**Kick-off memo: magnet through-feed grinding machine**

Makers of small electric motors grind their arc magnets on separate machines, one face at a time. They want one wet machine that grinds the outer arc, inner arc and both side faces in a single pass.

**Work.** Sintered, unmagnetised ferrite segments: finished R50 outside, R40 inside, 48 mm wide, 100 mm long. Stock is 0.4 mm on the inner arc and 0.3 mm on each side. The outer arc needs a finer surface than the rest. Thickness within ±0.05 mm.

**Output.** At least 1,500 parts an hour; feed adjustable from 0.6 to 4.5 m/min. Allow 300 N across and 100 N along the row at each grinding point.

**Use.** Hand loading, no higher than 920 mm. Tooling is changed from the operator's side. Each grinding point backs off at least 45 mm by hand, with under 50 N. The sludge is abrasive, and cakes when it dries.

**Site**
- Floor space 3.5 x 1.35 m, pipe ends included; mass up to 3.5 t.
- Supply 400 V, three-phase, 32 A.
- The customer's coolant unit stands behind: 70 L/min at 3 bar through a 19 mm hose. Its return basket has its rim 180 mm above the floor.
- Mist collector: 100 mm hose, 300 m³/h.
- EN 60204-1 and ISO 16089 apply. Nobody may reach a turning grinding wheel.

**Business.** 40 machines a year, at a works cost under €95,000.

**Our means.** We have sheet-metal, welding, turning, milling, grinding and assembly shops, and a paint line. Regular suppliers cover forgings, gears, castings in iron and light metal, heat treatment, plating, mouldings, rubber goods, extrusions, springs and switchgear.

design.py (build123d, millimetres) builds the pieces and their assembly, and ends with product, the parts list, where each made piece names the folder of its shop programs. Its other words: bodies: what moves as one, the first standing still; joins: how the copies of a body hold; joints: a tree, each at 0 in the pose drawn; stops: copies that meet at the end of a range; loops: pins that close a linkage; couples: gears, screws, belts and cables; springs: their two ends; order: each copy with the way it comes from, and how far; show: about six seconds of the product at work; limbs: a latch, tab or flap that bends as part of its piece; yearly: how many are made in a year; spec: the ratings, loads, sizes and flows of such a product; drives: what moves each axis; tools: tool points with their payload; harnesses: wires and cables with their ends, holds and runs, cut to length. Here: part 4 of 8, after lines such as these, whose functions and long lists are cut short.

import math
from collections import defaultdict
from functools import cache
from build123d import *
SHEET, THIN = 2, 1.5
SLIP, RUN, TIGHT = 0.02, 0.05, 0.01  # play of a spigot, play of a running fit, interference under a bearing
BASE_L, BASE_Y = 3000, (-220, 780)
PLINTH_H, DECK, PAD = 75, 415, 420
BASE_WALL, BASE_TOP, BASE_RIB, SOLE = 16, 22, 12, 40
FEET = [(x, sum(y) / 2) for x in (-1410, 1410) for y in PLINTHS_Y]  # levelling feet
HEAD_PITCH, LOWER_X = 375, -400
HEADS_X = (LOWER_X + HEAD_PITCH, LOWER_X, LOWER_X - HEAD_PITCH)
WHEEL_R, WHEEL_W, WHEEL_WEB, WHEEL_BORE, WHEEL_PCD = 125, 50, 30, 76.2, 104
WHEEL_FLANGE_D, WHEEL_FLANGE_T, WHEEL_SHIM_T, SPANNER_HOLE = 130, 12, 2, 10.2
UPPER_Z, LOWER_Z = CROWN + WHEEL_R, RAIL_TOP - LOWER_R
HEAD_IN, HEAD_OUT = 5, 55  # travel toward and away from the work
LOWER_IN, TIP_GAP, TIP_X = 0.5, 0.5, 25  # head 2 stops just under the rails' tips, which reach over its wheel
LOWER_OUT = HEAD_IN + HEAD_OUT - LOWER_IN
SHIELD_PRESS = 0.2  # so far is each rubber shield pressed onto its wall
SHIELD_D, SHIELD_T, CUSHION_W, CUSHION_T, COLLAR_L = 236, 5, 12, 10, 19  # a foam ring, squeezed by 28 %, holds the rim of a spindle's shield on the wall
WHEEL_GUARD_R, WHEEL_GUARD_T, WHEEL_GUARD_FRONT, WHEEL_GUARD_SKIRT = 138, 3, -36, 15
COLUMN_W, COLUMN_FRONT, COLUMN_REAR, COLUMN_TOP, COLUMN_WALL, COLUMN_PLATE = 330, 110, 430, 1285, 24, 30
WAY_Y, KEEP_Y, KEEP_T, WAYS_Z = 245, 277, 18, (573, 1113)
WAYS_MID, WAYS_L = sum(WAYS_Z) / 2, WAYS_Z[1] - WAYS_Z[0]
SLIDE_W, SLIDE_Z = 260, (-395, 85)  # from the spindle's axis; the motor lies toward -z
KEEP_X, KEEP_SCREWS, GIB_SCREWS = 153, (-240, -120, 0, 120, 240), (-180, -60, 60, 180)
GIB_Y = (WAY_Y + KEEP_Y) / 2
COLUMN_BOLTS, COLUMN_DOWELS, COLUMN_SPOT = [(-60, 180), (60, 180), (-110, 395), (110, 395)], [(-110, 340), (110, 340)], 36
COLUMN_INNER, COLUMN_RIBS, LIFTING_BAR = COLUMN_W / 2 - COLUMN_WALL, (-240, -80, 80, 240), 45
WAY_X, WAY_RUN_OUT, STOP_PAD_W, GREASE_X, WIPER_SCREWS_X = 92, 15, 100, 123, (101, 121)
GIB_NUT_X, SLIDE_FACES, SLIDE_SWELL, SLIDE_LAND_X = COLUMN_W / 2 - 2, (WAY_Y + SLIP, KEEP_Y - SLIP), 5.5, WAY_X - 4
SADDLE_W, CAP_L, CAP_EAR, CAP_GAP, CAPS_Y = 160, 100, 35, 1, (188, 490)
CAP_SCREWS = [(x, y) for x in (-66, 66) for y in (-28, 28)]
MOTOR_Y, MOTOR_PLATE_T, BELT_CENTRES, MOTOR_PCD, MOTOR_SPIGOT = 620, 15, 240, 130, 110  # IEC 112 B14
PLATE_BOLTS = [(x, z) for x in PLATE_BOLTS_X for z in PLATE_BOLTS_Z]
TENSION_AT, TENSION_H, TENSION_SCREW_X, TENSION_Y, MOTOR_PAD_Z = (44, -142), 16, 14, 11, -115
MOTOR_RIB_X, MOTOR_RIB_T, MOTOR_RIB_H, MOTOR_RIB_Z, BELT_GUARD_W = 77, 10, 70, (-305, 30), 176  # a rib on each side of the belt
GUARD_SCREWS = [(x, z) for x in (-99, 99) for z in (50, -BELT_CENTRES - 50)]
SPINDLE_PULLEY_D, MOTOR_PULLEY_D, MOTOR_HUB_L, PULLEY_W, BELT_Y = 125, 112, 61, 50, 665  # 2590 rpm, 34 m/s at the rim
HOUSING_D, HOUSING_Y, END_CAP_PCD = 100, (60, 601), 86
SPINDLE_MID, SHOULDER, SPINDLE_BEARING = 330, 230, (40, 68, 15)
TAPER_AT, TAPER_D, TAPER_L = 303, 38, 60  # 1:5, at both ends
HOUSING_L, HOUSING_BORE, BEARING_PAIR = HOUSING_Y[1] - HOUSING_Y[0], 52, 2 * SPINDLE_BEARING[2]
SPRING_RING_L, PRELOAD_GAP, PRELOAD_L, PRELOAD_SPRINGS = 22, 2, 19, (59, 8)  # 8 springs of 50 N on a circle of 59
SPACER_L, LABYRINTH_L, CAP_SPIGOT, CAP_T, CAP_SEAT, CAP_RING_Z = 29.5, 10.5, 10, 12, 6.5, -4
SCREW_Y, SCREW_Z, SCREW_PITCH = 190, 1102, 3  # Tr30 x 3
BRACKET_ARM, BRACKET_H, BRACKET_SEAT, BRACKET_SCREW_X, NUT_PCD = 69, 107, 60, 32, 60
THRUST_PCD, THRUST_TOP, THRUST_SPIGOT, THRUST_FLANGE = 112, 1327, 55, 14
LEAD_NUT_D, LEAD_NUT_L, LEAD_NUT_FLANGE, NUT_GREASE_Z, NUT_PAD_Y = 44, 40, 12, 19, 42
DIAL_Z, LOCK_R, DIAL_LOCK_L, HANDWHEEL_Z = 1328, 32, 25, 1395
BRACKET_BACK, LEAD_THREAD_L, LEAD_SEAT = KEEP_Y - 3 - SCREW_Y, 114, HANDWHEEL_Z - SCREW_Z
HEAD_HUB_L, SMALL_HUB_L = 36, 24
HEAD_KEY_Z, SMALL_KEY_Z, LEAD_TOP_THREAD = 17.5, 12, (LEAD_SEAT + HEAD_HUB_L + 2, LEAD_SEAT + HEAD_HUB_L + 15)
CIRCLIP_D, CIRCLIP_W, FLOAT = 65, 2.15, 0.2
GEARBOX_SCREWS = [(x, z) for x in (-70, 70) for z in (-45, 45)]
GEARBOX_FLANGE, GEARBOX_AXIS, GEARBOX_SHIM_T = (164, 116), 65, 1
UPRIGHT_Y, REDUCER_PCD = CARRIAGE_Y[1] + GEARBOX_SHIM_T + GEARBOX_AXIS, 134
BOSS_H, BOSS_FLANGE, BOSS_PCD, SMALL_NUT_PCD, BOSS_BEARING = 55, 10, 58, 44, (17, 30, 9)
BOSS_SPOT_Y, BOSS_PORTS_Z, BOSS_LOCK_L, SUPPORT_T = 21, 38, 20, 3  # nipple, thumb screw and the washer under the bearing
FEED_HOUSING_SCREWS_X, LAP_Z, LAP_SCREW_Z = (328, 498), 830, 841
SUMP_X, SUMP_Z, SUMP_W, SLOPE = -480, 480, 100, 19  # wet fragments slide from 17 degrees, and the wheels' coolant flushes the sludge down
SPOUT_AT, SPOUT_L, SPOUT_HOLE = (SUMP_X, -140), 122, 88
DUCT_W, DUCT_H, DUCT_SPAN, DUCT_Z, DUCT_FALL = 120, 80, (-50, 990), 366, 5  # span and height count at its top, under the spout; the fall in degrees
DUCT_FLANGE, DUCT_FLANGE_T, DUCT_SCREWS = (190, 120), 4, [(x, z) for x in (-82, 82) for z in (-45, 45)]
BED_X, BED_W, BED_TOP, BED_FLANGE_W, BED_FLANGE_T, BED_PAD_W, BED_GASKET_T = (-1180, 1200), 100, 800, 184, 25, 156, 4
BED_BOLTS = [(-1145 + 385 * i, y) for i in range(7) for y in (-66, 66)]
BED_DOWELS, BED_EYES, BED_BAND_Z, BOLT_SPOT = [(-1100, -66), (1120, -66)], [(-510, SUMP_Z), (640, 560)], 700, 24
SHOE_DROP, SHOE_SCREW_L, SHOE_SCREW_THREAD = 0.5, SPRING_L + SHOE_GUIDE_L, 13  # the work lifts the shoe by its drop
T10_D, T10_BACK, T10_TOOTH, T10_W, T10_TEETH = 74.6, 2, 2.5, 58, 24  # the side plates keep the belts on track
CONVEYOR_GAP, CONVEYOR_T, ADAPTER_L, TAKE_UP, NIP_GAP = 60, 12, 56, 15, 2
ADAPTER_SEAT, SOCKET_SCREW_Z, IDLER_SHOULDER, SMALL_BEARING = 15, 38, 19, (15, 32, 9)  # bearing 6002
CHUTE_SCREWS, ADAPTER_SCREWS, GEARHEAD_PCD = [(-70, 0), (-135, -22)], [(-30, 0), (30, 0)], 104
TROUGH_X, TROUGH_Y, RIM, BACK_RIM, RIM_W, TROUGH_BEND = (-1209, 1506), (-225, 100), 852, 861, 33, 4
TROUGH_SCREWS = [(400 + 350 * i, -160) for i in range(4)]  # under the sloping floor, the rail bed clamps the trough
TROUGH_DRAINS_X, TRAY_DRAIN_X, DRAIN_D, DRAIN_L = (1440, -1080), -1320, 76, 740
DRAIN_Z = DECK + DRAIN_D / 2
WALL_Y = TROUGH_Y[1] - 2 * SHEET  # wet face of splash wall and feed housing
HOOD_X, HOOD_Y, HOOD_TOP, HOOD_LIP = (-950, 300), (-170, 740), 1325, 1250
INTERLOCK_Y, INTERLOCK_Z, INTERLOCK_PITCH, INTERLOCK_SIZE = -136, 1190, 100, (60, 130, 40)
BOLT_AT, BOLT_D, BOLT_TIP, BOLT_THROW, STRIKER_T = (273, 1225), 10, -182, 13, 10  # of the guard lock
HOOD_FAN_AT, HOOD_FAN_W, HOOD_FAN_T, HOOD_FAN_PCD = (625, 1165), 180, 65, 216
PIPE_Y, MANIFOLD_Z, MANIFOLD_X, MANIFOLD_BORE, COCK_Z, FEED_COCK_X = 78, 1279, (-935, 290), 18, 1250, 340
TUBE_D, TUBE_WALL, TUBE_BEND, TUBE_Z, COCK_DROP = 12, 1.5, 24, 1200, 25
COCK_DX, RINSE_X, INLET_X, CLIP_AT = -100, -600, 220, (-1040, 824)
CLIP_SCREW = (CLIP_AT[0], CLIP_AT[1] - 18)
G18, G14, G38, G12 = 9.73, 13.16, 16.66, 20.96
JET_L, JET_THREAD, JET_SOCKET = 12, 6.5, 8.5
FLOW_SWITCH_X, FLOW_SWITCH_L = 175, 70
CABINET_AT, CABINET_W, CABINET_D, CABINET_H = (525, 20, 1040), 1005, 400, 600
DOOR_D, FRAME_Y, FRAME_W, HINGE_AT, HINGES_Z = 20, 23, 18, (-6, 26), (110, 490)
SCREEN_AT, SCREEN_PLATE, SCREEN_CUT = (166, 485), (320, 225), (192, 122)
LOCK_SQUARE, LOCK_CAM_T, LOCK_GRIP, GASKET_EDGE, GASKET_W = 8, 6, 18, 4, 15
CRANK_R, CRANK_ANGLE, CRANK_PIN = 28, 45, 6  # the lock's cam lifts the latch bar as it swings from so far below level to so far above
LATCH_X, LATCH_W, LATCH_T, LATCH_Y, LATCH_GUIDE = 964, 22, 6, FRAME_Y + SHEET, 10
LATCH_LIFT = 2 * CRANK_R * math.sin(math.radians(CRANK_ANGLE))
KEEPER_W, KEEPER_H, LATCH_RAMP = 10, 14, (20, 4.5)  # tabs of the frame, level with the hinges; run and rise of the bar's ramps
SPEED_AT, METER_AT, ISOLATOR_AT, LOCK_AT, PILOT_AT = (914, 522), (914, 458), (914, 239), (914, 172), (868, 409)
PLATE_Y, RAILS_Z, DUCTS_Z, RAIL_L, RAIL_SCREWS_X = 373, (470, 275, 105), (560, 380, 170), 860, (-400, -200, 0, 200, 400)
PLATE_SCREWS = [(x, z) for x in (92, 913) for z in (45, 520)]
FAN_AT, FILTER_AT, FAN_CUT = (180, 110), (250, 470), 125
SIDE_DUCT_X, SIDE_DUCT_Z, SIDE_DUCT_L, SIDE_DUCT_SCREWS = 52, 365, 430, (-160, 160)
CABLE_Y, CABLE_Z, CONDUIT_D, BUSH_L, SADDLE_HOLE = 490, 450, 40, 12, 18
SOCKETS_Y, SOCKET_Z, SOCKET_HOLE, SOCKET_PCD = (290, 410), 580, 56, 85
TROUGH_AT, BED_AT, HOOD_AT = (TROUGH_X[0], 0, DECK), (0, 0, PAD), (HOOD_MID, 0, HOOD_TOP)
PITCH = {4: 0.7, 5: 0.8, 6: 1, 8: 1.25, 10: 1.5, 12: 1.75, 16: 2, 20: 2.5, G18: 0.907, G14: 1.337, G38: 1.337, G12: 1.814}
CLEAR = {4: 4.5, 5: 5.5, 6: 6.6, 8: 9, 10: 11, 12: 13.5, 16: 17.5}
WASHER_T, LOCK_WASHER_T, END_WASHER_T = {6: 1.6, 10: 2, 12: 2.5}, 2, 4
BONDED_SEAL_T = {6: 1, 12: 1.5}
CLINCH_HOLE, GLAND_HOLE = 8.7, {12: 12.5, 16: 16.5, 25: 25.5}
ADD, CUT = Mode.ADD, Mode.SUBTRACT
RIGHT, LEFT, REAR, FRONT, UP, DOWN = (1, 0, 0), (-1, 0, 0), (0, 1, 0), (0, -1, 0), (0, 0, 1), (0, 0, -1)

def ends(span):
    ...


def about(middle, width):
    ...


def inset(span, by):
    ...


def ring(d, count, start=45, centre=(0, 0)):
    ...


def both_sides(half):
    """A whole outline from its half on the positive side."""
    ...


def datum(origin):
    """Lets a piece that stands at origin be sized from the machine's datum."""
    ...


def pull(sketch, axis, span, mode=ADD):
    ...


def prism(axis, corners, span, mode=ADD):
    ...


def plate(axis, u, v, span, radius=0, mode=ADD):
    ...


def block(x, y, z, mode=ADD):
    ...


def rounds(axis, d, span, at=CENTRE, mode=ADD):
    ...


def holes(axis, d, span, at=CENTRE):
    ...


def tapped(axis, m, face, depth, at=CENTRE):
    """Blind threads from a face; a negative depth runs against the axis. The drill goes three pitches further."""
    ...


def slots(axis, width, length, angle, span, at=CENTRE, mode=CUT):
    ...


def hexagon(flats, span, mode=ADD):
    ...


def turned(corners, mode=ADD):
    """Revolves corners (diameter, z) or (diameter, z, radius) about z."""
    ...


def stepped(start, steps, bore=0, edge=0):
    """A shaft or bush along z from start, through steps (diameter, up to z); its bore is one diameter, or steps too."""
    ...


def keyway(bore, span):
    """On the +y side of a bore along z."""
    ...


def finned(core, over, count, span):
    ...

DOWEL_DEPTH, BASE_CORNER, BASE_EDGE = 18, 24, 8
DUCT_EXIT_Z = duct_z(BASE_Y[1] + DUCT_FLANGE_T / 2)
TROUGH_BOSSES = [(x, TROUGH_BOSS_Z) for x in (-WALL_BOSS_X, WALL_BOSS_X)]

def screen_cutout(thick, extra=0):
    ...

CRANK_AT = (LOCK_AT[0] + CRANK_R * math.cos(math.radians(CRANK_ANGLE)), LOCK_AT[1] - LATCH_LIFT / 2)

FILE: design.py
def make_latch_bar():
    """It slides down the door's free edge. Its two ramps run in behind the frame's tabs, and draw the door onto the gasket with 50 N each."""
    thick, (run, rise), edge = (0, LATCH_T), LATCH_RAMP, CABINET_W - FRAME_W - 2
    (pin_x, pin_z), (left, right), throw = CRANK_AT, about(LATCH_X, LATCH_W), LOCK_AT[0] + CRANK_R - CRANK_AT[0]
    with BuildPart() as part, datum((LATCH_X, 0, 0)):
        plate("y", (left, right), (HINGES_Z[0] - LATCH_LIFT - 16, HINGES_Z[1] + 16), thick, 4)
        plate("y", (pin_x - 10, right), about(pin_z, 22), thick, 4)
        for z in HINGES_Z:
            low, high = about(z, KEEPER_H + 2)
            prism("x", [(0, high), (0, low), (rise, low - run), (LATCH_T, low - run), (LATCH_T, high)], (right, edge))
        slots("y", LATCH_GUIDE + 0.2, LATCH_LIFT - 0.2, 90, thick, [(LATCH_X, z - LATCH_LIFT / 2) for z in HINGES_Z])
        slots("y", CRANK_PIN + 0.2, throw + 1, 0, thick, [(pin_x + throw / 2, pin_z)])
    return part.part


def make_latch_post():  # welded to the door; the latch bar slides on its neck
    seat = LATCH_Y - SHEET
    with BuildPart() as part:
        stepped(0, [(16, seat), (LATCH_GUIDE, seat + LATCH_T + FLOAT)], edge=0.3)
        tapped("z", 6, seat + LATCH_T + FLOAT, -13)
    return part.part


def make_screen_plate():
    with BuildPart() as part:
        plate("y", (2, SCREEN_PLATE[0]), (CABINET_H - SCREEN_PLATE[1], CABINET_H - 2), (-3, 0), 3)
        screen_cutout((-3, 0), 2)
    return part.part


def make_mounting_plate():
    with BuildPart() as part:
        plate("y", inset((0, CABINET_W), 30), inset((0, CABINET_H), 20), (-3, 0), 4)
        holes("y", CLEAR[6], (-3, 0), PLATE_SCREWS)
        holes("y", 5, (-3, 0), [(CABINET_W / 2 + x, z) for x in RAIL_SCREWS_X for z in RAILS_Z + DUCTS_Z])
        holes("y", 5, (-3, 0), [(SIDE_DUCT_X, SIDE_DUCT_Z + z) for z in SIDE_DUCT_SCREWS])
    return part.part


# ---------------------------------------------------------------- Bought: fasteners and bearings

def make_cap_screw(m, length):
    head, key = {4: (7, 3), 5: (8.5, 4), 6: (10, 5), 8: (13, 6), 10: (16, 8), 12: (18, 10), 16: (24, 14)}[m]
    with BuildPart() as part:
        stepped(-length, [(m, 0), (head, m)])
        hexagon(key, (0.45 * m, m), CUT)
    return part.part


def make_button_screw(m, length):
    head, height, key = {4: (7.6, 2.2, 2.5), 5: (9.5, 2.75, 3), 6: (10.5, 3.3, 4)}[m]
    with BuildPart() as part:
        turned([(0, -length), (m, -length), (m, 0), (head, 0), (head, 0.25 * height), (0.82 * head, 0.7 * height), (1.3 * key, height), (0, height)])
        hexagon(key, (0.4 * height, height), CUT)
    return part.part


def make_hex_bolt(m, length):
    flats, height = {8: (13, 5.3), 10: (16, 6.4)}[m]
    with BuildPart() as part:
        rounds("z", m, (-length, 0))
        hexagon(flats, (0, height))
    return part.part


def make_set_screw(m, length):
    with BuildPart() as part:
        rounds("z", m, (-length, 0))
        hexagon(m / 2, (-m / 2, 0), CUT)
    return part.part


def make_shoulder_screw():
    with BuildPart() as part:
        stepped(-SHOE_SCREW_L - SHOE_SCREW_THREAD, [(8, -SHOE_SCREW_L), (10, 0), (16, 7)])
        hexagon(5, (3, 7), CUT)
    return part.part


def make_thumb_screw(length, head, height):  # M6
    with BuildPart() as part:
        turned([(0, -length), (6, -length), (6, 0), (12, 0), (12, height - 8), (head, height - 8), (head, height, 2), (0, height)])
    return part.part


def make_nut(m, across, height):
    with BuildPart() as part:
        hexagon(across, (0, height))
        holes("z", m, (0, height))
    return part.part


def make_dome_nut(m, across):
    with BuildPart() as part:
        hexagon(across, (0, 0.8 * m))
        turned([(0, 0), (0.95 * across, 0), (0.95 * across, 2 * m, 0.45 * across), (0, 2 * m)])
        holes("z", m, (0, 1.2 * m))
    return part.part


def make_wing_nut():  # M10
    with BuildPart() as part:
        turned([(0, 0), (20, 0), (16, 13), (0, 13)])
        prism("y", both_sides([(8, 3), (25, 14, 5), (25, 26, 5), (14, 26, 3), (6, 12)]), 4)
        holes("z", 10, (0, 26))
    return part.part


def make_ring(bore, d, height):
    """Washers, collars, bushes, rings and springs."""
    with BuildPart() as part:
        stepped(0, [(d, height)], bore)
    return part.part


def make_spindle_bearing(inner):
    """The inner ring carries the row of balls, which runs in the outer ring's track."""
    bore, d, width = SPINDLE_BEARING
    back, land, track = (bore, 49, 61) if inner else (d, 49.1, 61.1)
    low, high = about(width / 2, 8 if inner else 8.04)
    with BuildPart() as part:
        turned([(back, 0), (land, 0), (land, low), (track - 4, low), (track, low + 2), (track, high - 2), (track - 4, high),
                (land, high), (land, width), (back, width)])
    return part.part


def make_clinch_nut():  # M6
    with BuildPart() as part:
        stepped(-0.9, [(CLINCH_HOLE, 0), (11, 4)], 6)
    return part.part


def make_key(width, height, length):
    """Along z, standing on y = 0."""
    with BuildPart() as part:
        slots("y", width, length - width, 90, (0, height), mode=ADD)
    return part.part


def make_circlip():
    with BuildPart() as part:
        stepped(0, [(65, 2)], 55)
        block(10, (0, 40), (0, 2), CUT)
    return part.part


def make_dowel(d, length):  # m6
    with BuildPart() as part:
        stepped(0, [(d + TIGHT, length)], edge=d / 10)
    return part.part


def make_o_ring(bore, cord):
    with BuildPart() as part:
        Torus((bore + cord) / 2, cord / 2)
    return part.part


def make_lip_seal():  # its lip points to -z, toward the coolant
    with BuildPart() as part:
        turned([(62.2, 0), (62.2, 7), (42, 7), (41.5, 3), (39.6, 1.5), (42, 0.5), (45, 0.5), (45.5, 5), (58, 5), (58, 0)])
    return part.part


def make_grease_nipple():
    with BuildPart() as part:
        turned([(0, -5.5), (6, -5.5), (6, 3), (4.5, 5), (6.5, 7.5), (4, 10), (0, 10)])
        hexagon(7, (0, 3))
        holes("z", 2, (-5.5, 8))
    return part.part


def make_way_wiper():  # its lip bears on the way
    lip, pitch = WAY_Y - GIB_Y, WIPER_SCREWS_X[1] - WIPER_SCREWS_X[0]
    with BuildPart() as part:
        prism("x", [(7, 0), (7, 5), (lip + 6, 5), (lip, 9), (lip, 7), (lip + 4, 0)], 36)
        holes("z", CLEAR[5], (0, 5), ring(pitch, 2, 0))
    return part.part


def make_levelling_foot():
    with BuildPart() as part:
        stepped(0, [(70, 10), (20, 85)])
        hexagon(13, (85, 100))
    return part.part


def make_clamp_lever():
    with BuildPart() as part:
        stepped(-125, [(10, 0), (22, 30)])
        prism("z", [(0, -7), (100, -4, 3), (100, 4, 3), (0, 7)], (20, 29))
    return part.part


def make_bow_handle(pitch, width, height):
    """Along x, standing on z = 0, tapped M6."""
    outer, inner = pitch / 2 + 9, pitch / 2 - 9
    with BuildPart() as part:
        prism("y", both_sides([(inner, height - 13, 5), (inner, 0), (outer, 0), (outer, height, 9)]), width)
        holes("z", 6, (0, 13), [(x, 0) for x in ends(pitch)])
    return part.part


def make_grommet():
    with BuildPart() as part:
        stepped(-SHEET - 2, [(24, -SHEET), (20, 0), (34, 8)], 13.6)
    return part.part


# ---------------------------------------------------------------- Bought: drives

MOTOR_GLAND, FEED_GLAND, BELT_GLAND = (55, 130, CABLE_Y - MOTOR_Y), (-102, 64, 250), (-47, 0, -130)  # where the cables leave
MOTOR_TERMINALS, BOX_WALL = (-20, *MOTOR_GLAND[1:]), 10


def make_spindle_motor():  # IEC 112 B14
    with BuildPart() as part:
        turned([(0, -320), (220, -320, 25), (220, -235), (190, -235), (190, -20, 15), (160, -20), (160, 0), (MOTOR_SPIGOT, 0), (MOTOR_SPIGOT, 3.5), (0, 3.5)])
        finned(190, 218, 24, (-235, -45))
        half, level, middle = MOTOR_GLAND  # terminal box, with its board
        plate("y", 2 * half, about(middle, 2 * half), (85, 158), 8)
        block((3 - half, half - BOX_WALL), (111, 155), about(middle, 2 * half - 6), CUT)
        block((6 - half, MOTOR_TERMINALS[0]), (111, level + 8), about(middle, 60))
        holes("x", 16, (0, half), [(level, middle)])
        holes("z", 60, (-1, 3.5))
        holes("z", 30.1, (-60, 0))
        holes("z", 8, (-16, 0), ring(MOTOR_PCD, 4))
    return part.part


def make_spindle_motor_shaft():  # 28 x 60 with its key
    with BuildPart() as part:
        stepped(-60, [(30, 0), (28, 60)])
        slots("y", 8, 42, 90, (10, 17), [(0, 30)], ADD)
        holes("z", 10, (36, 60))
    return part.part


def make_belt(d1, d2, centres, thick, width):
    """Round a pulley d1 at the origin and a pulley d2 along +x; the axes lie along y."""
    lean = math.asin((d1 - d2) / 2 / centres)
    with BuildSketch() as loop:
        for extra, mode in ((thick, ADD), (0, CUT)):
            wheels = ((0, d1 / 2 + extra, -1), (centres, d2 / 2 + extra, 1))
            with BuildLine():
                arcs = [ThreePointArc((x + r * math.sin(lean), r * math.cos(lean)), (x + way * r, 0), (x + r * math.sin(lean), -r * math.cos(lean))) for x, r, way in wheels]
                for end in (0, 1):
                    Line(arcs[0] @ end, arcs[1] @ end)
            make_face(mode=mode)
    with BuildPart() as part:
        pull(loop.sketch, "y", width)
    return part.part


def make_toothed_belt(centres):  # T10; the teeth in mesh are left off
    root, tip = T10_D / 2, T10_D / 2 - T10_TOOTH
    with BuildSketch() as teeth, Locations((centres / 2, 0)), GridLocations(10, 0, (centres - 30) // 10, 1):
        for side in (-1, 1):
            Polygon(both_sides([(2.65, side * root), (1.75, side * tip)])[::-side], align=None)
    with BuildPart() as part:
        add(make_belt(T10_D, T10_D, centres, T10_BACK, T10_W))
        pull(teeth.sketch, "y", T10_W)
    return part.part

def make_feed_motor():
    """Upright, on the flange of its cycloidal reducer."""
    with BuildPart() as part:
        turned([(0, 0), (160, 0), (160, 12), (100, 12), (112, 62), (150, 72), (150, 112), (160, 112), (160, 124), (140, 124),
                (140, 298), (174, 298), (170, 330), (146, 360, 10), (0, 360)])
        finned(140, 164, 28, (136, 298))
        plate("x", 84, about(FEED_GLAND[2], 88), (-122, -60), 8)
        rounds("y", 22, (0, FEED_GLAND[1]), [FEED_GLAND[::2]])
        holes("z", 40.1, (0, 56))
        holes("z", 46.1, (20.95, 31.05))
        holes("z", CLEAR[8], (0, 12), ring(REDUCER_PCD, 4))
        for d in (40, 70, 100):  # the fan's grille
            turned([(d, 356), (d + 16, 356), (d + 16, 360), (d, 360)], CUT)
    return part.part


def make_hollow_output(length):  # keyed hub 25
    with BuildPart() as part:
        stepped(0, [(40, 20), (46, 30), (40, length)], 25)
        keyway(25, (0, length))
    return part.part


def make_bevel_gearbox():
    """Its flange lies on y = 0."""
    middle = GEARBOX_AXIS
    with BuildPart() as part:
        plate("y", *GEARBOX_FLANGE, (0, 10), 10)
        plate("y", 110, 110, (10, middle + 55), 10)
        holes("y", 50, (0, 2))
        holes("y", 40.1, (0, middle - 18))
        holes("y", 46.1, (21.95, 32.05))
        holes("z", 40.1, 110, [(0, middle)])
        holes("y", CLEAR[8], (0, 10), GEARBOX_SCREWS)
    return part.part


def make_bevel_input():  # hollow, with a feather key
    with BuildPart() as part:
        stepped(-58, [(46, -55.05), (40, 55.05), (46, 58)], 25)
        block(7.95, (8.7, 14), 80)
    return part.part


def make_timing_pulley(idler):
    with BuildPart() as part:
        rounds("z", T10_D, T10_W)
        with PolarLocations(T10_D / 2, T10_TEETH):
            Box(5.2, 5, T10_W, mode=CUT)
        if idler:
            holes("z", 27, 56)
            for side in (-1, 1):
                holes("z", SMALL_BEARING[1] - 2 * TIGHT, (side * IDLER_SHOULDER, side * T10_W / 2))
        else:
            rounds("z", 20, CONVEYOR_GAP)
            holes("z", 15, CONVEYOR_GAP)
            block(5, (0, 9.8), CONVEYOR_GAP, CUT)
    return part.part


def make_belt_motor():
    with BuildPart() as part:
        plate("z", 90, 90, (-60, 0), 6)
        turned([(0, -60), (88, -60), (88, -190, 8), (0, -190)])
        rounds("x", 14, (BELT_GLAND[0], 0), [BELT_GLAND[1:]])
        holes("z", 12.1, (-30, 0))
        holes("z", CLEAR[6], (-60, 0), ring(GEARHEAD_PCD, 4))
    return part.part


def make_belt_motor_shaft():
    with BuildPart() as part:
        rounds("z", 12, (-30, 32))
        block(12, (5, 6), (6, 32), CUT)
    return part.part


# ---------------------------------------------------------------- Bought: coolant fittings

def make_cock():
    """G3/8 male above z = 0, a compression socket for the tube below."""
    socket = TUBE_Z - COCK_Z
    with BuildPart() as part:
        plate("z", 26, 26, (socket, 0), 4)
        rounds("z", G38, (0, 10))
        hexagon(21, (socket - 12, socket))
        holes("z", 10, (socket, 10))
        holes("z", TUBE_D, (socket - 12, socket))
        holes("y", 18, (-13, 10), [(0, -COCK_DROP)])
    return part.part


def make_cock_lever():
    """With its plug; open when it points down."""
    with BuildPart() as part:
        rounds("y", 17.95, (-16, 10))
        holes("z", 10, 20)
        slots("y", 20, 45, 90, (-20, -16), [(0, -22.5)], ADD)
    return part.part


def make_elbow():
    """A banjo with a G3/8 port below. Only its hollow bolt turns, which is G1/2 and points to -x."""
    tip, low = MANIFOLD_X[1] - 12 - FEED_COCK_X, COCK_Z - MANIFOLD_Z
    with BuildPart() as part:
        plate("y", (-30, 22), (low, 19), 32, 8)
        rounds("x", G12, (tip, -30))
        prism("x", ring(30, 6, 0), (22, 31))
        holes("x", 14, (tip, 8))
        holes("z", 12, (low, 0))
        holes("z", G38, (low, low + 13))
    return part.part


def make_hose_tail():  # G1/2 female under z = 0
    with BuildPart() as part:
        hexagon(27, (-13, 5))
        turned([(0, 5), (18, 5), (18, 14), (20.5, 14), (18, 24), (20.5, 24), (18, 34), (0, 34)])
        holes("z", G12, (-13, 0))
        holes("z", 15, (0, 34))
    return part.part


def make_fan_jet():  # its fan spreads along x
    with BuildPart() as part:
        stepped(-JET_THREAD, [(G18, 0), (10, JET_L)], edge=0.5)
        hexagon(11, (0, JET_L / 2))
        holes("z", 6.5, (-JET_THREAD, JET_L - 4))
        holes("z", 3.6, (0, JET_L))
        block(12, 2.4, (JET_L - 3, JET_L), CUT)
    return part.part


def make_pipe_clip():
    with BuildPart() as part:
        plate("x", (-12, TROUGH_Y[1] - SHEET - PIPE_Y), (-28, 12), 20, 2)
        holes("x", TUBE_D, 20)
        block(20, TUBE_D - 1, (0, 12), CUT)
        holes("y", CLEAR[6], 60, [(0, -18)])
    return part.part


def make_flow_switch():  # G1/4, with a moulded cable; its probe stands in the stream
    with BuildPart() as part:
        stepped(PIPE_Y - WALL_Y, [(7, -8), (G14, 0), (19, 4), (24, 14), (30, FLOW_SWITCH_L - 14), (14, FLOW_SWITCH_L)], edge=0.5)
        hexagon(27, (4, 14))
    return part.part


# ---------------------------------------------------------------- Bought: controls
# Devices on the door have its face at z = 0 and point to +z.

def barrel():
    rounds("z", 22, (-16, 0))


def make_push_button():
    with BuildPart() as part:
        turned([(0, 0), (36, 0), (36, 10, 2), (28, 10), (28, 13, 2), (0, 13)])
        barrel()
    return part.part


def make_lamp():
    with BuildPart() as part:
        turned([(0, 0), (36, 0), (36, 5), (33, 5), (33, 16, 8), (0, 16)])
        barrel()
    return part.part


def make_selector():
    with BuildPart() as part:
        turned([(0, 0), (36, 0), (36, 11, 2), (0, 11)])
        slots("z", 9, 22, 60, (11, 27), mode=ADD)
        barrel()
    return part.part


def make_bezel(d, height):
    """The fixed part of the stop button and of the lock."""
    with BuildPart() as part:
        turned([(0, 0), (d, 0), (d, height, 1), (0, height)])
        barrel()
        holes("z", 14.1, (-16, height))
    return part.part


def make_stop_mushroom():
    with BuildPart() as part:
        turned([(0, -10), (14, -10), (14, 16), (40, 16), (40, 32, 9), (0, 32)])
    return part.part


def make_device_body(width, height, depth):  # screws onto a barrel from behind
    with BuildPart() as part:
        rounds("z", 30, (-16, -SHEET))
        plate("z", width, height, (-depth, -16), 2)
        holes("z", 22, (-18, 0))
    return part.part


def make_isolator_plate():
    with BuildPart() as part:
        plate("z", 98, 94, (0, 6), 4)
        barrel()
        holes("z", 14.1, (-16, 6))
    return part.part


def make_isolator_handle():
    with BuildPart() as part:
        stepped(-14, [(14, 6.1), (22, 12)])
        slots("z", 13, 26, 90, (12, 32), mode=ADD)
    return part.part


def make_lock_insert():
    behind = -LOCK_GRIP
    with BuildPart() as part:
        stepped(behind, [(18, -16.05), (14, 3)])
        block(LOCK_SQUARE, LOCK_SQUARE, (behind - 3.8, behind))
        holes("z", 6, (behind - 4, behind + 10))
        block(2, 9, (-4, 3), CUT)
    return part.part


def make_interlock_switch():  # its bolt comes out toward +x
    width, height, depth = INTERLOCK_SIZE
    with BuildPart() as part:
        plate("z", width, height, (0, depth), 3)
        holes("z", 5, (0, 10), [(0, v) for v in ends(INTERLOCK_PITCH)])
        holes("x", BOLT_D + 0.1, (-BOLT_THROW, width), [(BOLT_AT[1] - INTERLOCK_Z, HOOD_X[1] - SHEET - BOLT_AT[0])])
    return part.part


def make_interlock_bolt():
    with BuildPart() as part:
        stepped(0, [(BOLT_D, INTERLOCK_Y - BOLT_TIP)], edge=1)
    return part.part


def make_hood_fan():  # blows filtered air into the drive room, which cools the motors and keeps the mist out; blades and mat are left off
    with BuildPart() as part:
        plate("z", HOOD_FAN_W, HOOD_FAN_W, (0, HOOD_FAN_T), 8)
        holes("z", HOOD_FAN_W - 8, (0, HOOD_FAN_T))
        rounds("z", 70, (2, HOOD_FAN_T - 5))
        block(HOOD_FAN_W - 4, 6, (2, 10))
        block(6, HOOD_FAN_W - 4, (2, 10))
        holes("z", 5, (0, 10), ring(HOOD_FAN_PCD, 4))
    return part.part


def make_panel_unit(face, rise, body, depth, grip, window):
    """A screen or instrument that snaps into a cutout of a panel grip thick. window: width, height, and height of its middle."""
    with BuildPart() as part:
        plate("z", *face, (0, rise), 3)
        block(*body, (-depth, 0))
        prism("y", both_sides([(body[0] / 2 + 0.8, -grip), (body[0] / 2, -grip - 6)]), body[1] / 3)
        plate("z", window[0], about(window[2], window[1]), (rise - 1, rise), 0, CUT)
    return part.part


def make_filter(depth):
    with BuildPart() as part:
        add(make_panel_unit((150, 150), 6, (FAN_CUT - 0.3, FAN_CUT - 0.3), depth, SHEET, (130, 130, 0)))
        slots("z", 6, 104, 0, (-depth, 6), [(0, 12 * i) for i in range(-4, 5)])
    return part.part


def make_pilot_lamp():
    with BuildPart() as part:
        turned([(0, -30), (12, -30), (12, -7), (13.2, -SHEET), (12, -SHEET), (12, 0), (18, 0), (18, 7, 5), (0, 7)])
    return part.part


def make_label(width, height, thick=1):
    with BuildPart() as part:
        plate("z", width, height, (0, thick), 1.5)
    return part.part


def make_hinge(side):
    """Half of a weld-on hinge: 1 is the cabinet's, which grips the pin; -1 is the door's."""
    span = (0, -side * 35)
    with BuildPart() as part:
        rounds("z", 11, span)
        root = 2 if side > 0 else -8
        prism("z", [(0, 0), (4, side * 2), (-HINGE_AT[0], root), (-HINGE_AT[0], side * 20), (2, side * 20), (-2, side * 4)], span)
        holes("z", 5.98 if side > 0 else 6.1, span)
    return part.part


def make_hinge_pin():
    with BuildPart() as part:
        stepped(-33, [(6, 35.2), (10, 38)])
    return part.part


def make_standoff():
    with BuildPart() as part:
        hexagon(13, (0, CABINET_D - SHEET - PLATE_Y))
        holes("z", 6, (0, CABINET_D))
    return part.part


def make_mounting_rail():  # DIN rail 35 x 7.5
    with BuildPart() as part:
        prism("x", both_sides([(13.5, 0), (13.5, 6.5), (17.5, 6.5), (17.5, 7.5), (12.5, 7.5), (12.5, 1)]), RAIL_L)
        holes("z", CLEAR[5], (0, 1), [(x, 0) for x in RAIL_SCREWS_X])
    return part.part


def make_wiring_duct(length, screws, first, pitch):  # first: the place of one slot
    windows = [(first + pitch * i, 45) for i in range(-40, 40) if abs(first + pitch * i) < length / 2 - 15]
    with BuildPart() as part:
        prism("x", both_sides([(20, 0), (20, 54), (19.4, 54), (19.4, 57), (20, 57), (20, 60), (18.5, 60), (18.5, 1)]), length)
        slots("y", pitch - 7, 50, 90, 40, windows)
        holes("z", CLEAR[5], (0, 1), [(x, 0) for x in screws])
    return part.part


def make_duct_lid(length):
    with BuildPart() as part:
        prism("x", both_sides([(20, 60), (20, 57), (19.5, 57), (20, 55), (21.2, 55), (21.2, 61.2)]), length)
    return part.part


def make_rail_unit(width, height, depth):
    """Switchgear that snaps onto a rail whose face is z = 0; its terminals lie on the two shoulders."""
    half = height / 2
    with BuildPart() as part:
        prism("x", both_sides([(17.6, 0), (17.6, -1), (16.9, -1), (17.6, -4), (half, -4), (half, 0.7 * depth), (0.55 * half, 0.7 * depth), (0.55 * half, depth)]), width)
    return part.part


# ---------------------------------------------------------------- Bought: cable fittings

GLAND_L, MOUNT_H = 25, 7


def make_gland(m, cable):  # as tightened
    with BuildPart() as part:
        turned([(0, -10), (m, -10), (m, 6), (m + 5, 6), (m + 5, GLAND_L - 3), (m + 1, GLAND_L), (0, GLAND_L)])
        hexagon(m + 4, (0, 4))
        holes("z", cable, (-10, GLAND_L))
    return part.part


def make_conduit_bush():  # M40 x 1.5
    with BuildPart() as part:
        turned([(CONDUIT_D, 0), (48, 0), (48, BUSH_L + 5, 2), (34, BUSH_L + 5, 2), (34, BUSH_L + 1), (CONDUIT_D, BUSH_L + 1)])
    return part.part


def make_tie_mount(screwed=False):  # the cable runs along x
    with BuildPart() as part:
        if screwed:
            plate("z", 16, (-8, SADDLE_HOLE + 8), (0, 2), 3)
            holes("z", CLEAR[5], (0, 2), [(0, SADDLE_HOLE)])
        else:
            plate("z", 25, 25, (0, 2), 3)
        block(12, 8, (0, MOUNT_H))
        block(6, 8, (2, MOUNT_H - 2), CUT)
    return part.part


def make_connector(d, pins):  # IEC 60309, three phases and earth
    with BuildPart() as part:
        plate("z", 75, 75, (0, 4), 6)
        stepped(-30, [(SOCKET_HOLE - 2, 0), (d, 55)])
        holes("z", CLEAR[5], (0, 4), ring(SOCKET_PCD, 4))
        holes("z", d - 6, (12, 55))
        if pins:
            rounds("z", 6, (12, 48), ring(30, 4))
        else:
            rounds("z", d - 18, (12, 50))
            holes("z", 5, (20, 50), ring(26, 4))
    return part.part


def make_earth_stud():  # M6
    with BuildPart() as part:
        stepped(0, [(12, 3), (6, 16)])
    return part.part


# ---------------------------------------------------------------- Places, bodies and order of assembly

places, bodies = defaultdict(list), defaultdict(list, frame=[])
order, joins, joints, stops, loops, couples, drives, springs, limbs, tools = ([] for _ in range(10))
TURNS = {UP: (0, 0, 0), DOWN: (180, 0, 0), FRONT: (90, 0, 0), REAR: (-90, 0, 0), RIGHT: (90, 90, 0), LEFT: (90, -90, 0)}


def at(x, y, z, way=UP, spin=0):
    """A place whose z axis points that way."""
    return Location((x, y, z), TURNS[way]) * Rot(0, 0, spin)


def axis_of(place, sign=1):
    return [round(sign * v, 6) for v in place.z_axis.direction]


def copy_of(piece, place, body):
    places[piece].append(place)
    name = f"{piece}-{len(places[piece])}"
    bodies[body].append(name)
    return name


def step(steps, names, way, travel=80, **more):
    steps.append({"put": names, **(more or {"from": way, "travel": travel})})


def put(steps, piece, where, way=None, travel=80, body="frame", **more):
    """Fits a copy at each place, from along its own z axis unless a way is given; gives the name, or the names."""
    several = isinstance(where, list)
    spots = where if several else [where]
    names = [copy_of(piece, place, body) for place in spots]
    step(steps, names, way or axis_of(spots[0]), travel, **more)
    return names if several else names[0]


def put_unit(steps, parts, way, travel=80):
    """Fits the parts (piece, place, body) of one bought unit together."""
    names = [copy_of(*part) for part in parts]
    step(steps, names, way, travel)
    return names


def put_bearing(steps, size, place, inner, outer, way=None, travel=80):
    return put_unit(steps, [(f"Bearing {size} inner", place, inner), (f"Bearing {size} outer", place, outer)], way or axis_of(place), travel)


def put_thrust_bearing(steps, size, middle, turning, travel):
    """From above; the shaft washer lies on the +z side of middle."""
    put_unit(steps, [(f"Bearing {size} shaft washer", middle, turning), (f"Bearing {size} housing washer", middle * Rot(180, 0, 0), "frame")], UP, travel)


def put_group(steps, name, group, way=None, travel=80, **more):
    steps.append({"group": name, "steps": group})
    step(steps, ["@" + name], way, travel, **more)


def join(how, first, *others):
    joins.extend([other, first, how] for other in others)


def joint(name, kind, on, where, axis, span=None, **more):
    """A joint that moves the body of its own name."""
    joints.append({"name": name, "type": kind, "on": on, "moves": name, "at": where, "axis": axis, **({"range": span} if span else {}), **more})


def stop(name, value, *between):
    stops.append({"joint": name, "at": value, "between": between})


def screw_drive(screw, slide, where, axis, span, pitch, nut_copy, screw_copy, **more):
    """A handwheel whose right-handed screw moves a slide through span."""
    joint(screw, "hinge", "frame", where, axis, sorted(-360 * s / pitch for s in span), **more)
    joint(slide, "slide", "frame", where, axis, span)
    couples.append({"follows": slide, "drive": screw, "ratio": -pitch / 360, "between": [nut_copy, screw_copy]})


def fit_small_handwheel(steps, piece, seat, body):
    put(steps, "Key 4x4x16", seat * Pos(0, 3.5, SMALL_KEY_Z), axis_of(seat * Rot(-90, 0, 0)), 15, body)
    put(steps, piece, seat, body=body)
    put(steps, "Dome nut M10", seat * Pos(0, 0, SMALL_HUB_L), body=body)


BOSS_NIPPLE, BOSS_LOCK = at(0, BOSS_SPOT_Y, BOSS_PORTS_Z, REAR), at(0, -(BOSS_BEARING[0] - SLIP) / 2 - BOSS_LOCK_L, BOSS_PORTS_Z, FRONT)
UNLOCKED = 180  # half a turn frees a thumb screw


def fit_lock(steps, name, piece, place, on, against, turns, **way_in):
    """A thumb screw whose brass tip keeps a setting; it comes out after so many turns."""
    thumb = put(steps, piece, place, body=name, **way_in)
    joint(name, "screw", on, tuple(place.position), axis_of(place), [0, 360 * turns], pitch=PITCH[6], comes_out=True, holds_by=[thumb, against])


def fit_setting_screw(steps, piece, seat, body, travel):
    screw, half = put(steps, piece, Pos(seat.position), UP, travel, body), BOSS_BEARING[2] / 2
    put(steps, "Support washer", seat * Pos(0, 0, -SUPPORT_T), UP, 330, body)
    put_thrust_bearing(steps, 51103, seat * at(0, 0, half, DOWN), body, 330)
    put(steps, "Screw boss", seat, UP, 330)
    put(steps, "Cap screw M6x20", [seat * Pos(x, y, BOSS_FLANGE) for x, y in ring(BOSS_PCD, 4)])
    put_thrust_bearing(steps, 51103, seat * Pos(0, 0, BOSS_H - half), body, 280)
    for z in (BOSS_H, BOSS_H + 8):
        put(steps, "Thin nut M16", seat * Pos(0, 0, z), UP, 280, body)
    return screw


def fit_end_bolt(steps, face, body):
    """Holds a keyed hub on its shaft; the wedge washers lock it."""
    for piece, z in (("End washer", 0), ("Lock washer M10", END_WASHER_T), ("Hex bolt M10x25", END_WASHER_T + LOCK_WASHER_T)):
        put(steps, piece, face * Pos(0, 0, z), body=body)


def fit_dowels(spots, **way_in):
    """Once a unit is aligned and bolted down, they keep its place on the base."""
    join("press", "Base-1", *put(order, "Dowel 10x45", [Pos(x, y, PAD - DOWEL_DEPTH) for x, y in spots], **way_in))


def build_base():
    base = []
    put(base, "Base", Pos())
    put(base, "Levelling foot", [Pos(x, y, 0) for x, y in FEET], DOWN, 120)
    put(base, "Nut M20", [Pos(x, y, SOLE) for x, y in FEET[:2]], path=[(0, 0, 80), (-150, 0, 0)])
    put(base, "Nut M20", [Pos(x, y, SOLE) for x, y in FEET[2:]], path=[(0, 0, 80), (150, 0, 0)])
    put_group(order, "base", base, UP)

    duct, inlet, outlet = [], Pos(*SPOUT_AT, DUCT_Z) * Rot(-DUCT_FALL, 0, 0), Pos(SUMP_X, BASE_Y[1], DUCT_EXIT_Z)
    downhill = axis_of(inlet * at(0, 0, 0, REAR))
    join("weld", put(duct, "Swarf duct", inlet), put(duct, "Duct end", inlet, FRONT), put(duct, "Duct flange", outlet, downhill, 120))
    put_group(order, "swarf duct", duct, downhill, 1100)
    put(order, "Cap screw M6x20", [outlet * at(x, DUCT_FLANGE_T, z, REAR) for x, z in DUCT_SCREWS])

    trough = []
    front = put(trough, "Trough", Pos(TROUGH_AT))
    back = put(trough, "Trough back", Pos(TROUGH_AT), REAR)
    walls = put(trough, "Trough left end", Pos(TROUGH_AT), LEFT), put(trough, "Trough right end", Pos(TROUGH_X[1] - SHEET, 0, DECK), RIGHT)
    join("weld", front, back, *walls)  # all sheet is TIG welded
    join("weld", back, *walls, *put(trough, "Drain stub", [at(x, TROUGH_Y[1], DRAIN_Z, REAR) for x in TROUGH_DRAINS_X]))
    under_rim = [(0, 60, 0), (0, 0, 460)]
    sump = []
    slope, spout = put(sump, "Trough slope", Pos(TROUGH_AT)), put(sump, "Sump spout", at(*SPOUT_AT, SUMP_Z - SHEET, DOWN))
    put_group(trough, "sump", sump, path=[(0, 0, 80), *under_rim])
    join("weld", slope, front, walls[0], spout)
    join("weld", front, spout, *(put(trough, f"{side} gusset", Pos(x, 0, DECK), path=under_rim) for side, x in zip(("Left", "Right"), inset(HOOD_X, SHEET / 2))))
    join("weld", walls[0], put(trough, "Gutter", Pos(TROUGH_AT), LEFT))
    nuts = [(x, LAP_SCREW_Z) for x in FEED_HOUSING_SCREWS_X] + [CLIP_SCREW]
    join("press", back, *put(trough, "Clinch nut M6", [at(x, TROUGH_Y[1], z, REAR) for x, z in nuts]))
    put_group(order, "trough", trough, UP)
    put(order, "Bonded seal M6", [Pos(x, y, DECK + SHEET) for x, y in TROUGH_SCREWS])
    put(order, "Button screw M6x12", [Pos(x, y, DECK + SHEET + BONDED_SEAL_T[6]) for x, y in TROUGH_SCREWS])
    put(order, "Bed gasket", Pos(0, 0, DECK + SHEET), UP, 460)
    put(order, "Rail bed", Pos(BED_AT), UP, 460)
    put(order, "Bonded seal M12", [Pos(x, y, PAD + BED_FLANGE_T) for x, y in BED_BOLTS], travel=460)
    put(order, "Cap screw M12x45", [Pos(x, y, PAD + BED_FLANGE_T + BONDED_SEAL_T[12]) for x, y in BED_BOLTS], travel=460)
    fit_dowels(BED_DOWELS)
    join("glue", put(order, "Bed apron", Pos(TROUGH_AT), UP, 460), slope, "Rail bed-1")


def build_spindle(slide, fixed, turning, lower):
    """The cartridge, built clean on the bench. Seen from the front, the lower one turns clockwise, and the others the other way."""
    steps, aside, width = [], [], SPINDLE_BEARING[2]
    piece, right_handed = ("Left-hand spindle shaft", REAR) if lower else ("Spindle shaft", FRONT)
    centre, ring_at = Pos(slide.position), slide * at(0, SPINDLE_MID + SHOULDER - SPRING_RING_L, 0, REAR)
    put(steps, "Spindle housing", slide * at(0, HOUSING_Y[0], 0, REAR), body=fixed)
    shaft = put(steps, piece, slide * at(0, SPINDLE_MID, 0, right_handed), FRONT, 700, turning)
    put(aside, "Spring ring", ring_at, body=fixed)
    put(aside, "Preload spring", [ring_at * Pos(x, y, -PRELOAD_GAP) for x, y in ring(*PRELOAD_SPRINGS)], FRONT, 30, fixed)
    put_group(steps, f"{turning} preload", aside, REAR, 200)
    for way, face in zip((FRONT, REAR), HOUSING_Y):
        shoulder, end = centre * at(0, SPINDLE_MID + way[1] * SHOULDER, 0, way), centre * at(0, face, 0, way, 90 + 90 * way[1])
        for k in range(2):
            join("press", shaft, put_bearing(steps, 7008, shoulder * Pos(0, 0, k * width), turning, fixed, way, 170)[0])
        put(steps, "Bearing spacer", shoulder * Pos(0, 0, BEARING_PAIR), way, 140, turning)
        aside = []
        put(aside, "Spindle cap", end, body=fixed)
        put(aside, "O-ring 65x2", end * Pos(0, 0, CAP_RING_Z), axis_of(end, -1), 20, fixed)
        put_group(steps, f"{turning} {'nose' if way == FRONT else 'tail'} cap", aside, way, 140)
        put(steps, "Cap screw M5x16", [end * Pos(x, y, CAP_SEAT) for x, y in ring(END_CAP_PCD, 4)], body=fixed)
        put(steps, "Labyrinth nut" if way == right_handed else "Left-hand labyrinth nut", shoulder * Pos(0, 0, BEARING_PAIR + SPACER_L), way, 140, turning)
    return steps


def build_head(number):
    x = HEADS_X[number - 1]
    lower = x == LOWER_X
    z, turn = (LOWER_Z, 180) if lower else (UPPER_Z, 0)
    slide = Pos(x, 0, z) * Rot(0, turn, 0)
    carried, spindle, rotor, screw = (f"head {number} {part}" for part in ("slide", "spindle", "motor", "handwheel"))
    column = put(order, "Column", Pos(x, 0, PAD), REAR, 400)
    put(order, "Cap screw M16x55", [Pos(x + u, v, PAD + COLUMN_PLATE) for u, v in COLUMN_BOLTS[:2]], path=[(0, 0, 200), (0, 300, 0)])
    put(order, "Cap screw M16x55", [Pos(x + u, v, PAD + COLUMN_PLATE) for u, v in COLUMN_BOLTS[2:]])
    fit_dowels([(x + u, v) for u, v in COLUMN_DOWELS])
    if lower:  # the trough's back is held flat where the spindle's shield slides on it
        seats = [at(x + u, TROUGH_Y[1] - SHEET, v, FRONT) for u, v in TROUGH_BOSSES]
        put(order, "Bonded seal M6", seats)
        put(order, "Button screw M6x12", [seat * Pos(0, 0, BONDED_SEAL_T[6]) for seat in seats])

    unit = []
    casting = put(unit, "Slide", slide, body=carried)
    put_group(unit, f"spindle {number}", build_spindle(slide, carried, spindle, lower), REAR, 700)
    for y in CAPS_Y:
        put(unit, "Holder cap", slide * Pos(0, y, 0), travel=100, body=carried)
        put(unit, "Cap screw M10x50", [slide * Pos(u, y + v, CAP_EAR) for u, v in CAP_SCREWS], body=carried)
    bracket = Pos(x, SCREW_Y, z + (-SLIDE_Z[0] if lower else SLIDE_Z[1]))
    aside = []
    put(aside, "Nut bracket", bracket, body=carried)
    nut = put(aside, "Lead nut", bracket * Pos(0, 0, BRACKET_ARM), DOWN, 120, carried)
    put(aside, "Cap screw M6x25", [bracket * at(u, v, BRACKET_ARM - LEAD_NUT_FLANGE, DOWN) for u, v in ring(NUT_PCD, 4)], body=carried)
    put(aside, "Grease nipple", bracket * at(0, BRACKET_BACK, BRACKET_ARM + NUT_GREASE_Z, REAR), body=carried)
    put_group(unit, f"nut bracket {number}", aside, UP)
    put(unit, "Cap screw M10x80", [bracket * Pos(u, GIB_Y - SCREW_Y, BRACKET_SEAT) for u in (-BRACKET_SCREW_X, BRACKET_SCREW_X)], travel=140, body=carried)
    put(unit, "Way wiper", [bracket * Pos(side * sum(WIPER_SCREWS_X) / 2, GIB_Y - SCREW_Y, 0) for side in (-1, 1)], body=carried)
    put(unit, "Cap screw M5x16", [bracket * Pos(side * u, GIB_Y - SCREW_Y, 5) for u in WIPER_SCREWS_X for side in (-1, 1)], body=carried)

    aside, back = [], MOTOR_Y + MOTOR_PLATE_T
    flange = slide * at(0, MOTOR_Y, -BELT_CENTRES, REAR)
    join("weld", put(aside, "Motor plate", slide * Pos(0, MOTOR_Y, 0), body=carried),
         *put(aside, "Motor rib", [slide * Pos(u, back, 0) for u in (-MOTOR_RIB_X, MOTOR_RIB_X)], REAR, body=carried))
    tension = slide * Pos(TENSION_AT[0], MOTOR_Y, TENSION_AT[1])
    put(aside, "Tension block", tension, FRONT, body=carried)
    put(aside, "Cap screw M6x25", [tension * at(u, MOTOR_PLATE_T, 0, REAR) for u in (-TENSION_SCREW_X, TENSION_SCREW_X)], body=carried)
    put(aside, "Hex bolt M8x40", tension * at(0, -TENSION_Y, MOTOR_PAD_Z - TENSION_AT[1] - 40, DOWN), body=carried)
    put(aside, "Nut M8", tension * Pos(0, -TENSION_Y, TENSION_H / 2), body=carried)
    motor = put_unit(aside, [("Spindle motor", flange, carried), ("Spindle motor shaft", flange, rotor)], FRONT)
    put(aside, "Cap screw M8x25", [flange * Pos(u, v, MOTOR_PLATE_T) for u, v in ring(MOTOR_PCD, 4)], body=carried)
    small = put(aside, "Motor pulley", flange, body=rotor)
    fit_end_bolt(aside, flange * Pos(0, 0, MOTOR_HUB_L), rotor)
    put_group(unit, f"motor {number}", aside, REAR, 420)
    put(unit, "Washer M10", [slide * at(u, back, v, REAR) for u, v in PLATE_BOLTS], body=carried)
    put(unit, "Hex bolt M10x35", [slide * at(u, back + WASHER_T[10], v, REAR) for u, v in PLATE_BOLTS], body=carried)
    tail = slide * at(0, SPINDLE_MID + TAPER_AT, 0, REAR)
    large = put(unit, "Spindle pulley", tail, travel=100, body=spindle)
    put(unit, "Left-hand nut M24" if lower else "Thin nut M24", tail * Pos(0, 0, TAPER_L), body=spindle)
    belt = put(unit, "Flat belt", slide * Pos(0, BELT_Y, 0) * Rot(0, 90, 0), REAR, body=carried)
    put(unit, "Belt guard", slide * Pos(0, back, 0), REAR, 100, carried)
    put(unit, "Button screw M6x12", [slide * at(u, back + THIN, v, REAR) for u, v in GUARD_SCREWS], body=carried)
    put_group(order, f"slide {number}", unit, REAR, 520)

    put(order, "Gib", Pos(x + SLIDE_W / 2, GIB_Y, WAYS_MID), REAR, 500)
    gib_back = x + COLUMN_INNER - 3
    put(order, "Set screw M8x35", [at(gib_back + 35, GIB_Y, WAYS_MID + v, RIGHT) for v in GIB_SCREWS])
    put(order, "Nut M8", [at(x + GIB_NUT_X, GIB_Y, WAYS_MID + v, RIGHT) for v in GIB_SCREWS])
    for side in (-1, 1):
        put(order, "Keep strip", Pos(x + side * KEEP_X, KEEP_Y, WAYS_MID) * Rot(0, 90 - 90 * side, 0), REAR, 500)
        put(order, "Cap screw M10x35", [at(x + side * KEEP_X, KEEP_Y + KEEP_T, WAYS_MID + v, REAR) for v in KEEP_SCREWS])
        put(order, "Grease nipple", at(x + side * GREASE_X, KEEP_Y + KEEP_T, WAYS_MID, REAR))

    lead = put(order, "Lead screw", Pos(x, SCREW_Y, SCREW_Z), UP, 200, screw)
    put_thrust_bearing(order, 51104, at(x, SCREW_Y, COLUMN_TOP - COLUMN_PLATE + 5, DOWN), screw, 210)
    housing = put(order, "Thrust housing", Pos(x, SCREW_Y, COLUMN_TOP), UP, 210)
    put(order, "Cap screw M8x30", [Pos(u, v, COLUMN_TOP + THRUST_FLANGE) for u, v in ring(THRUST_PCD, 4, centre=(x, SCREW_Y))])
    over = at(x, SCREW_Y, THRUST_TOP - 6)
    put_thrust_bearing(order, 51104, over, screw, 150)
    put(order, "Thin nut M20", over * Pos(0, 0, 5), UP, 140, screw)

    span = [-LOWER_OUT, LOWER_IN] if lower else [-HEAD_IN, HEAD_OUT]
    screw_drive(screw, carried, (x, SCREW_Y, HANDWHEEL_Z), UP, span, SCREW_PITCH, nut, lead, after={f"head {number} lock": UNLOCKED})
    stop(carried, span[0], casting, column)
    stop(carried, span[1], nut, lead)
    joint(spindle, "hinge", carried, (x, 0, z), REAR if lower else FRONT)  # each rim runs against the feed
    joint(rotor, "hinge", carried, tuple(flange.position), REAR if lower else FRONT)
    couples.append({"follows": rotor, "drive": spindle, "between": [small, large], "belt": belt})
    drives.append({"joint": spindle, "by": motor, "rated": 14, "peak": 32, "speed": 15540})
    return housing


def fit_collar(number, housing, z, lower):
    """It is slit below, and clamps the housing's nose. It carries the disc behind it, and over an upper wheel the guard."""
    steps, centre, body = [], Pos(HEADS_X[number - 1], 0, z), f"head {number} slide"
    face = centre * at(0, HOUSING_Y[0] + WHEEL_GUARD_T + SHEET * lower, 0, REAR)
    collar = put(steps, "Clamp collar 100", face, body=body)
    if not lower:
        join("weld", put(steps, "Wheel guard back", centre, FRONT, body=body), put(steps, "Wheel guard", centre, body=body), collar)
    disc = put(steps, "Shield disc", face * Pos(0, 0, COLLAR_L), body=body)
    join("weld", collar, disc)
    join("glue", disc, put(steps, "Shield cushion", face * Pos(0, 0, COLLAR_L + SHEET), body=body))
    join("clamp", housing, collar)
    put_group(order, f"collar {number}", steps, path=[(0, -210, 0), (0, 0, 300)] if lower else [(0, -320, 0)])


def shield_y(lower):
    """The lower shields press on the trough's back, the upper ones on the sheets that lap over it."""
    return WALL_Y + SHEET * lower + SHIELD_PRESS


def fit_wheel(number):
    x, body = HEADS_X[number - 1], f"head {number} spindle"
    lower = x == LOWER_X
    z = LOWER_Z if lower else UPPER_Z
    way_in = [(0, -210, 0), (0, 0, 300)]
    shield = put(order, "Spindle shield", at(x, shield_y(lower), z, FRONT), body=f"head {number} slide", path=way_in)
    housing = f"Spindle housing-{4 - number}"
    join("press", housing, shield)  # the rubber is stretched over the housing by hand
    fit_collar(number, housing, z, lower)
    fit_tube("Lower nozzle" if lower else "Upper nozzle", x + COCK_DX)
    wheel = []
    hub = put(wheel, "Wheel hub", at(x, 0, z, REAR), body=body)
    tools.append({"on": hub, "at": (x, 0, z), "payload_kg": 30})
    put(wheel, "Wheel shim", at(x, WHEEL_WEB / 2 + WHEEL_SHIM_T, z, FRONT), body=body)
    put(wheel, ("Outer arc wheel", "Inner arc wheel", "Finishing wheel")[number - 1], at(x, 0, z, FRONT), body=body)
    flange = at(x, -WHEEL_WEB / 2, z, FRONT)
    put(wheel, "Wheel flange", flange, body=body)
    put(wheel, "Cap screw M8x55", [flange * Pos(u, v, WHEEL_FLANGE_T) for u, v in ring(WHEEL_PCD, 4)], body=body)
    put_group(order, f"wheel {number}", wheel, path=[(0, -110, 0), (0, 0, 300)])
    put(order, "Left-hand nut M24" if lower else "Thin nut M24", at(x, SPINDLE_MID - TAPER_AT - TAPER_L, z, FRONT), body=body)
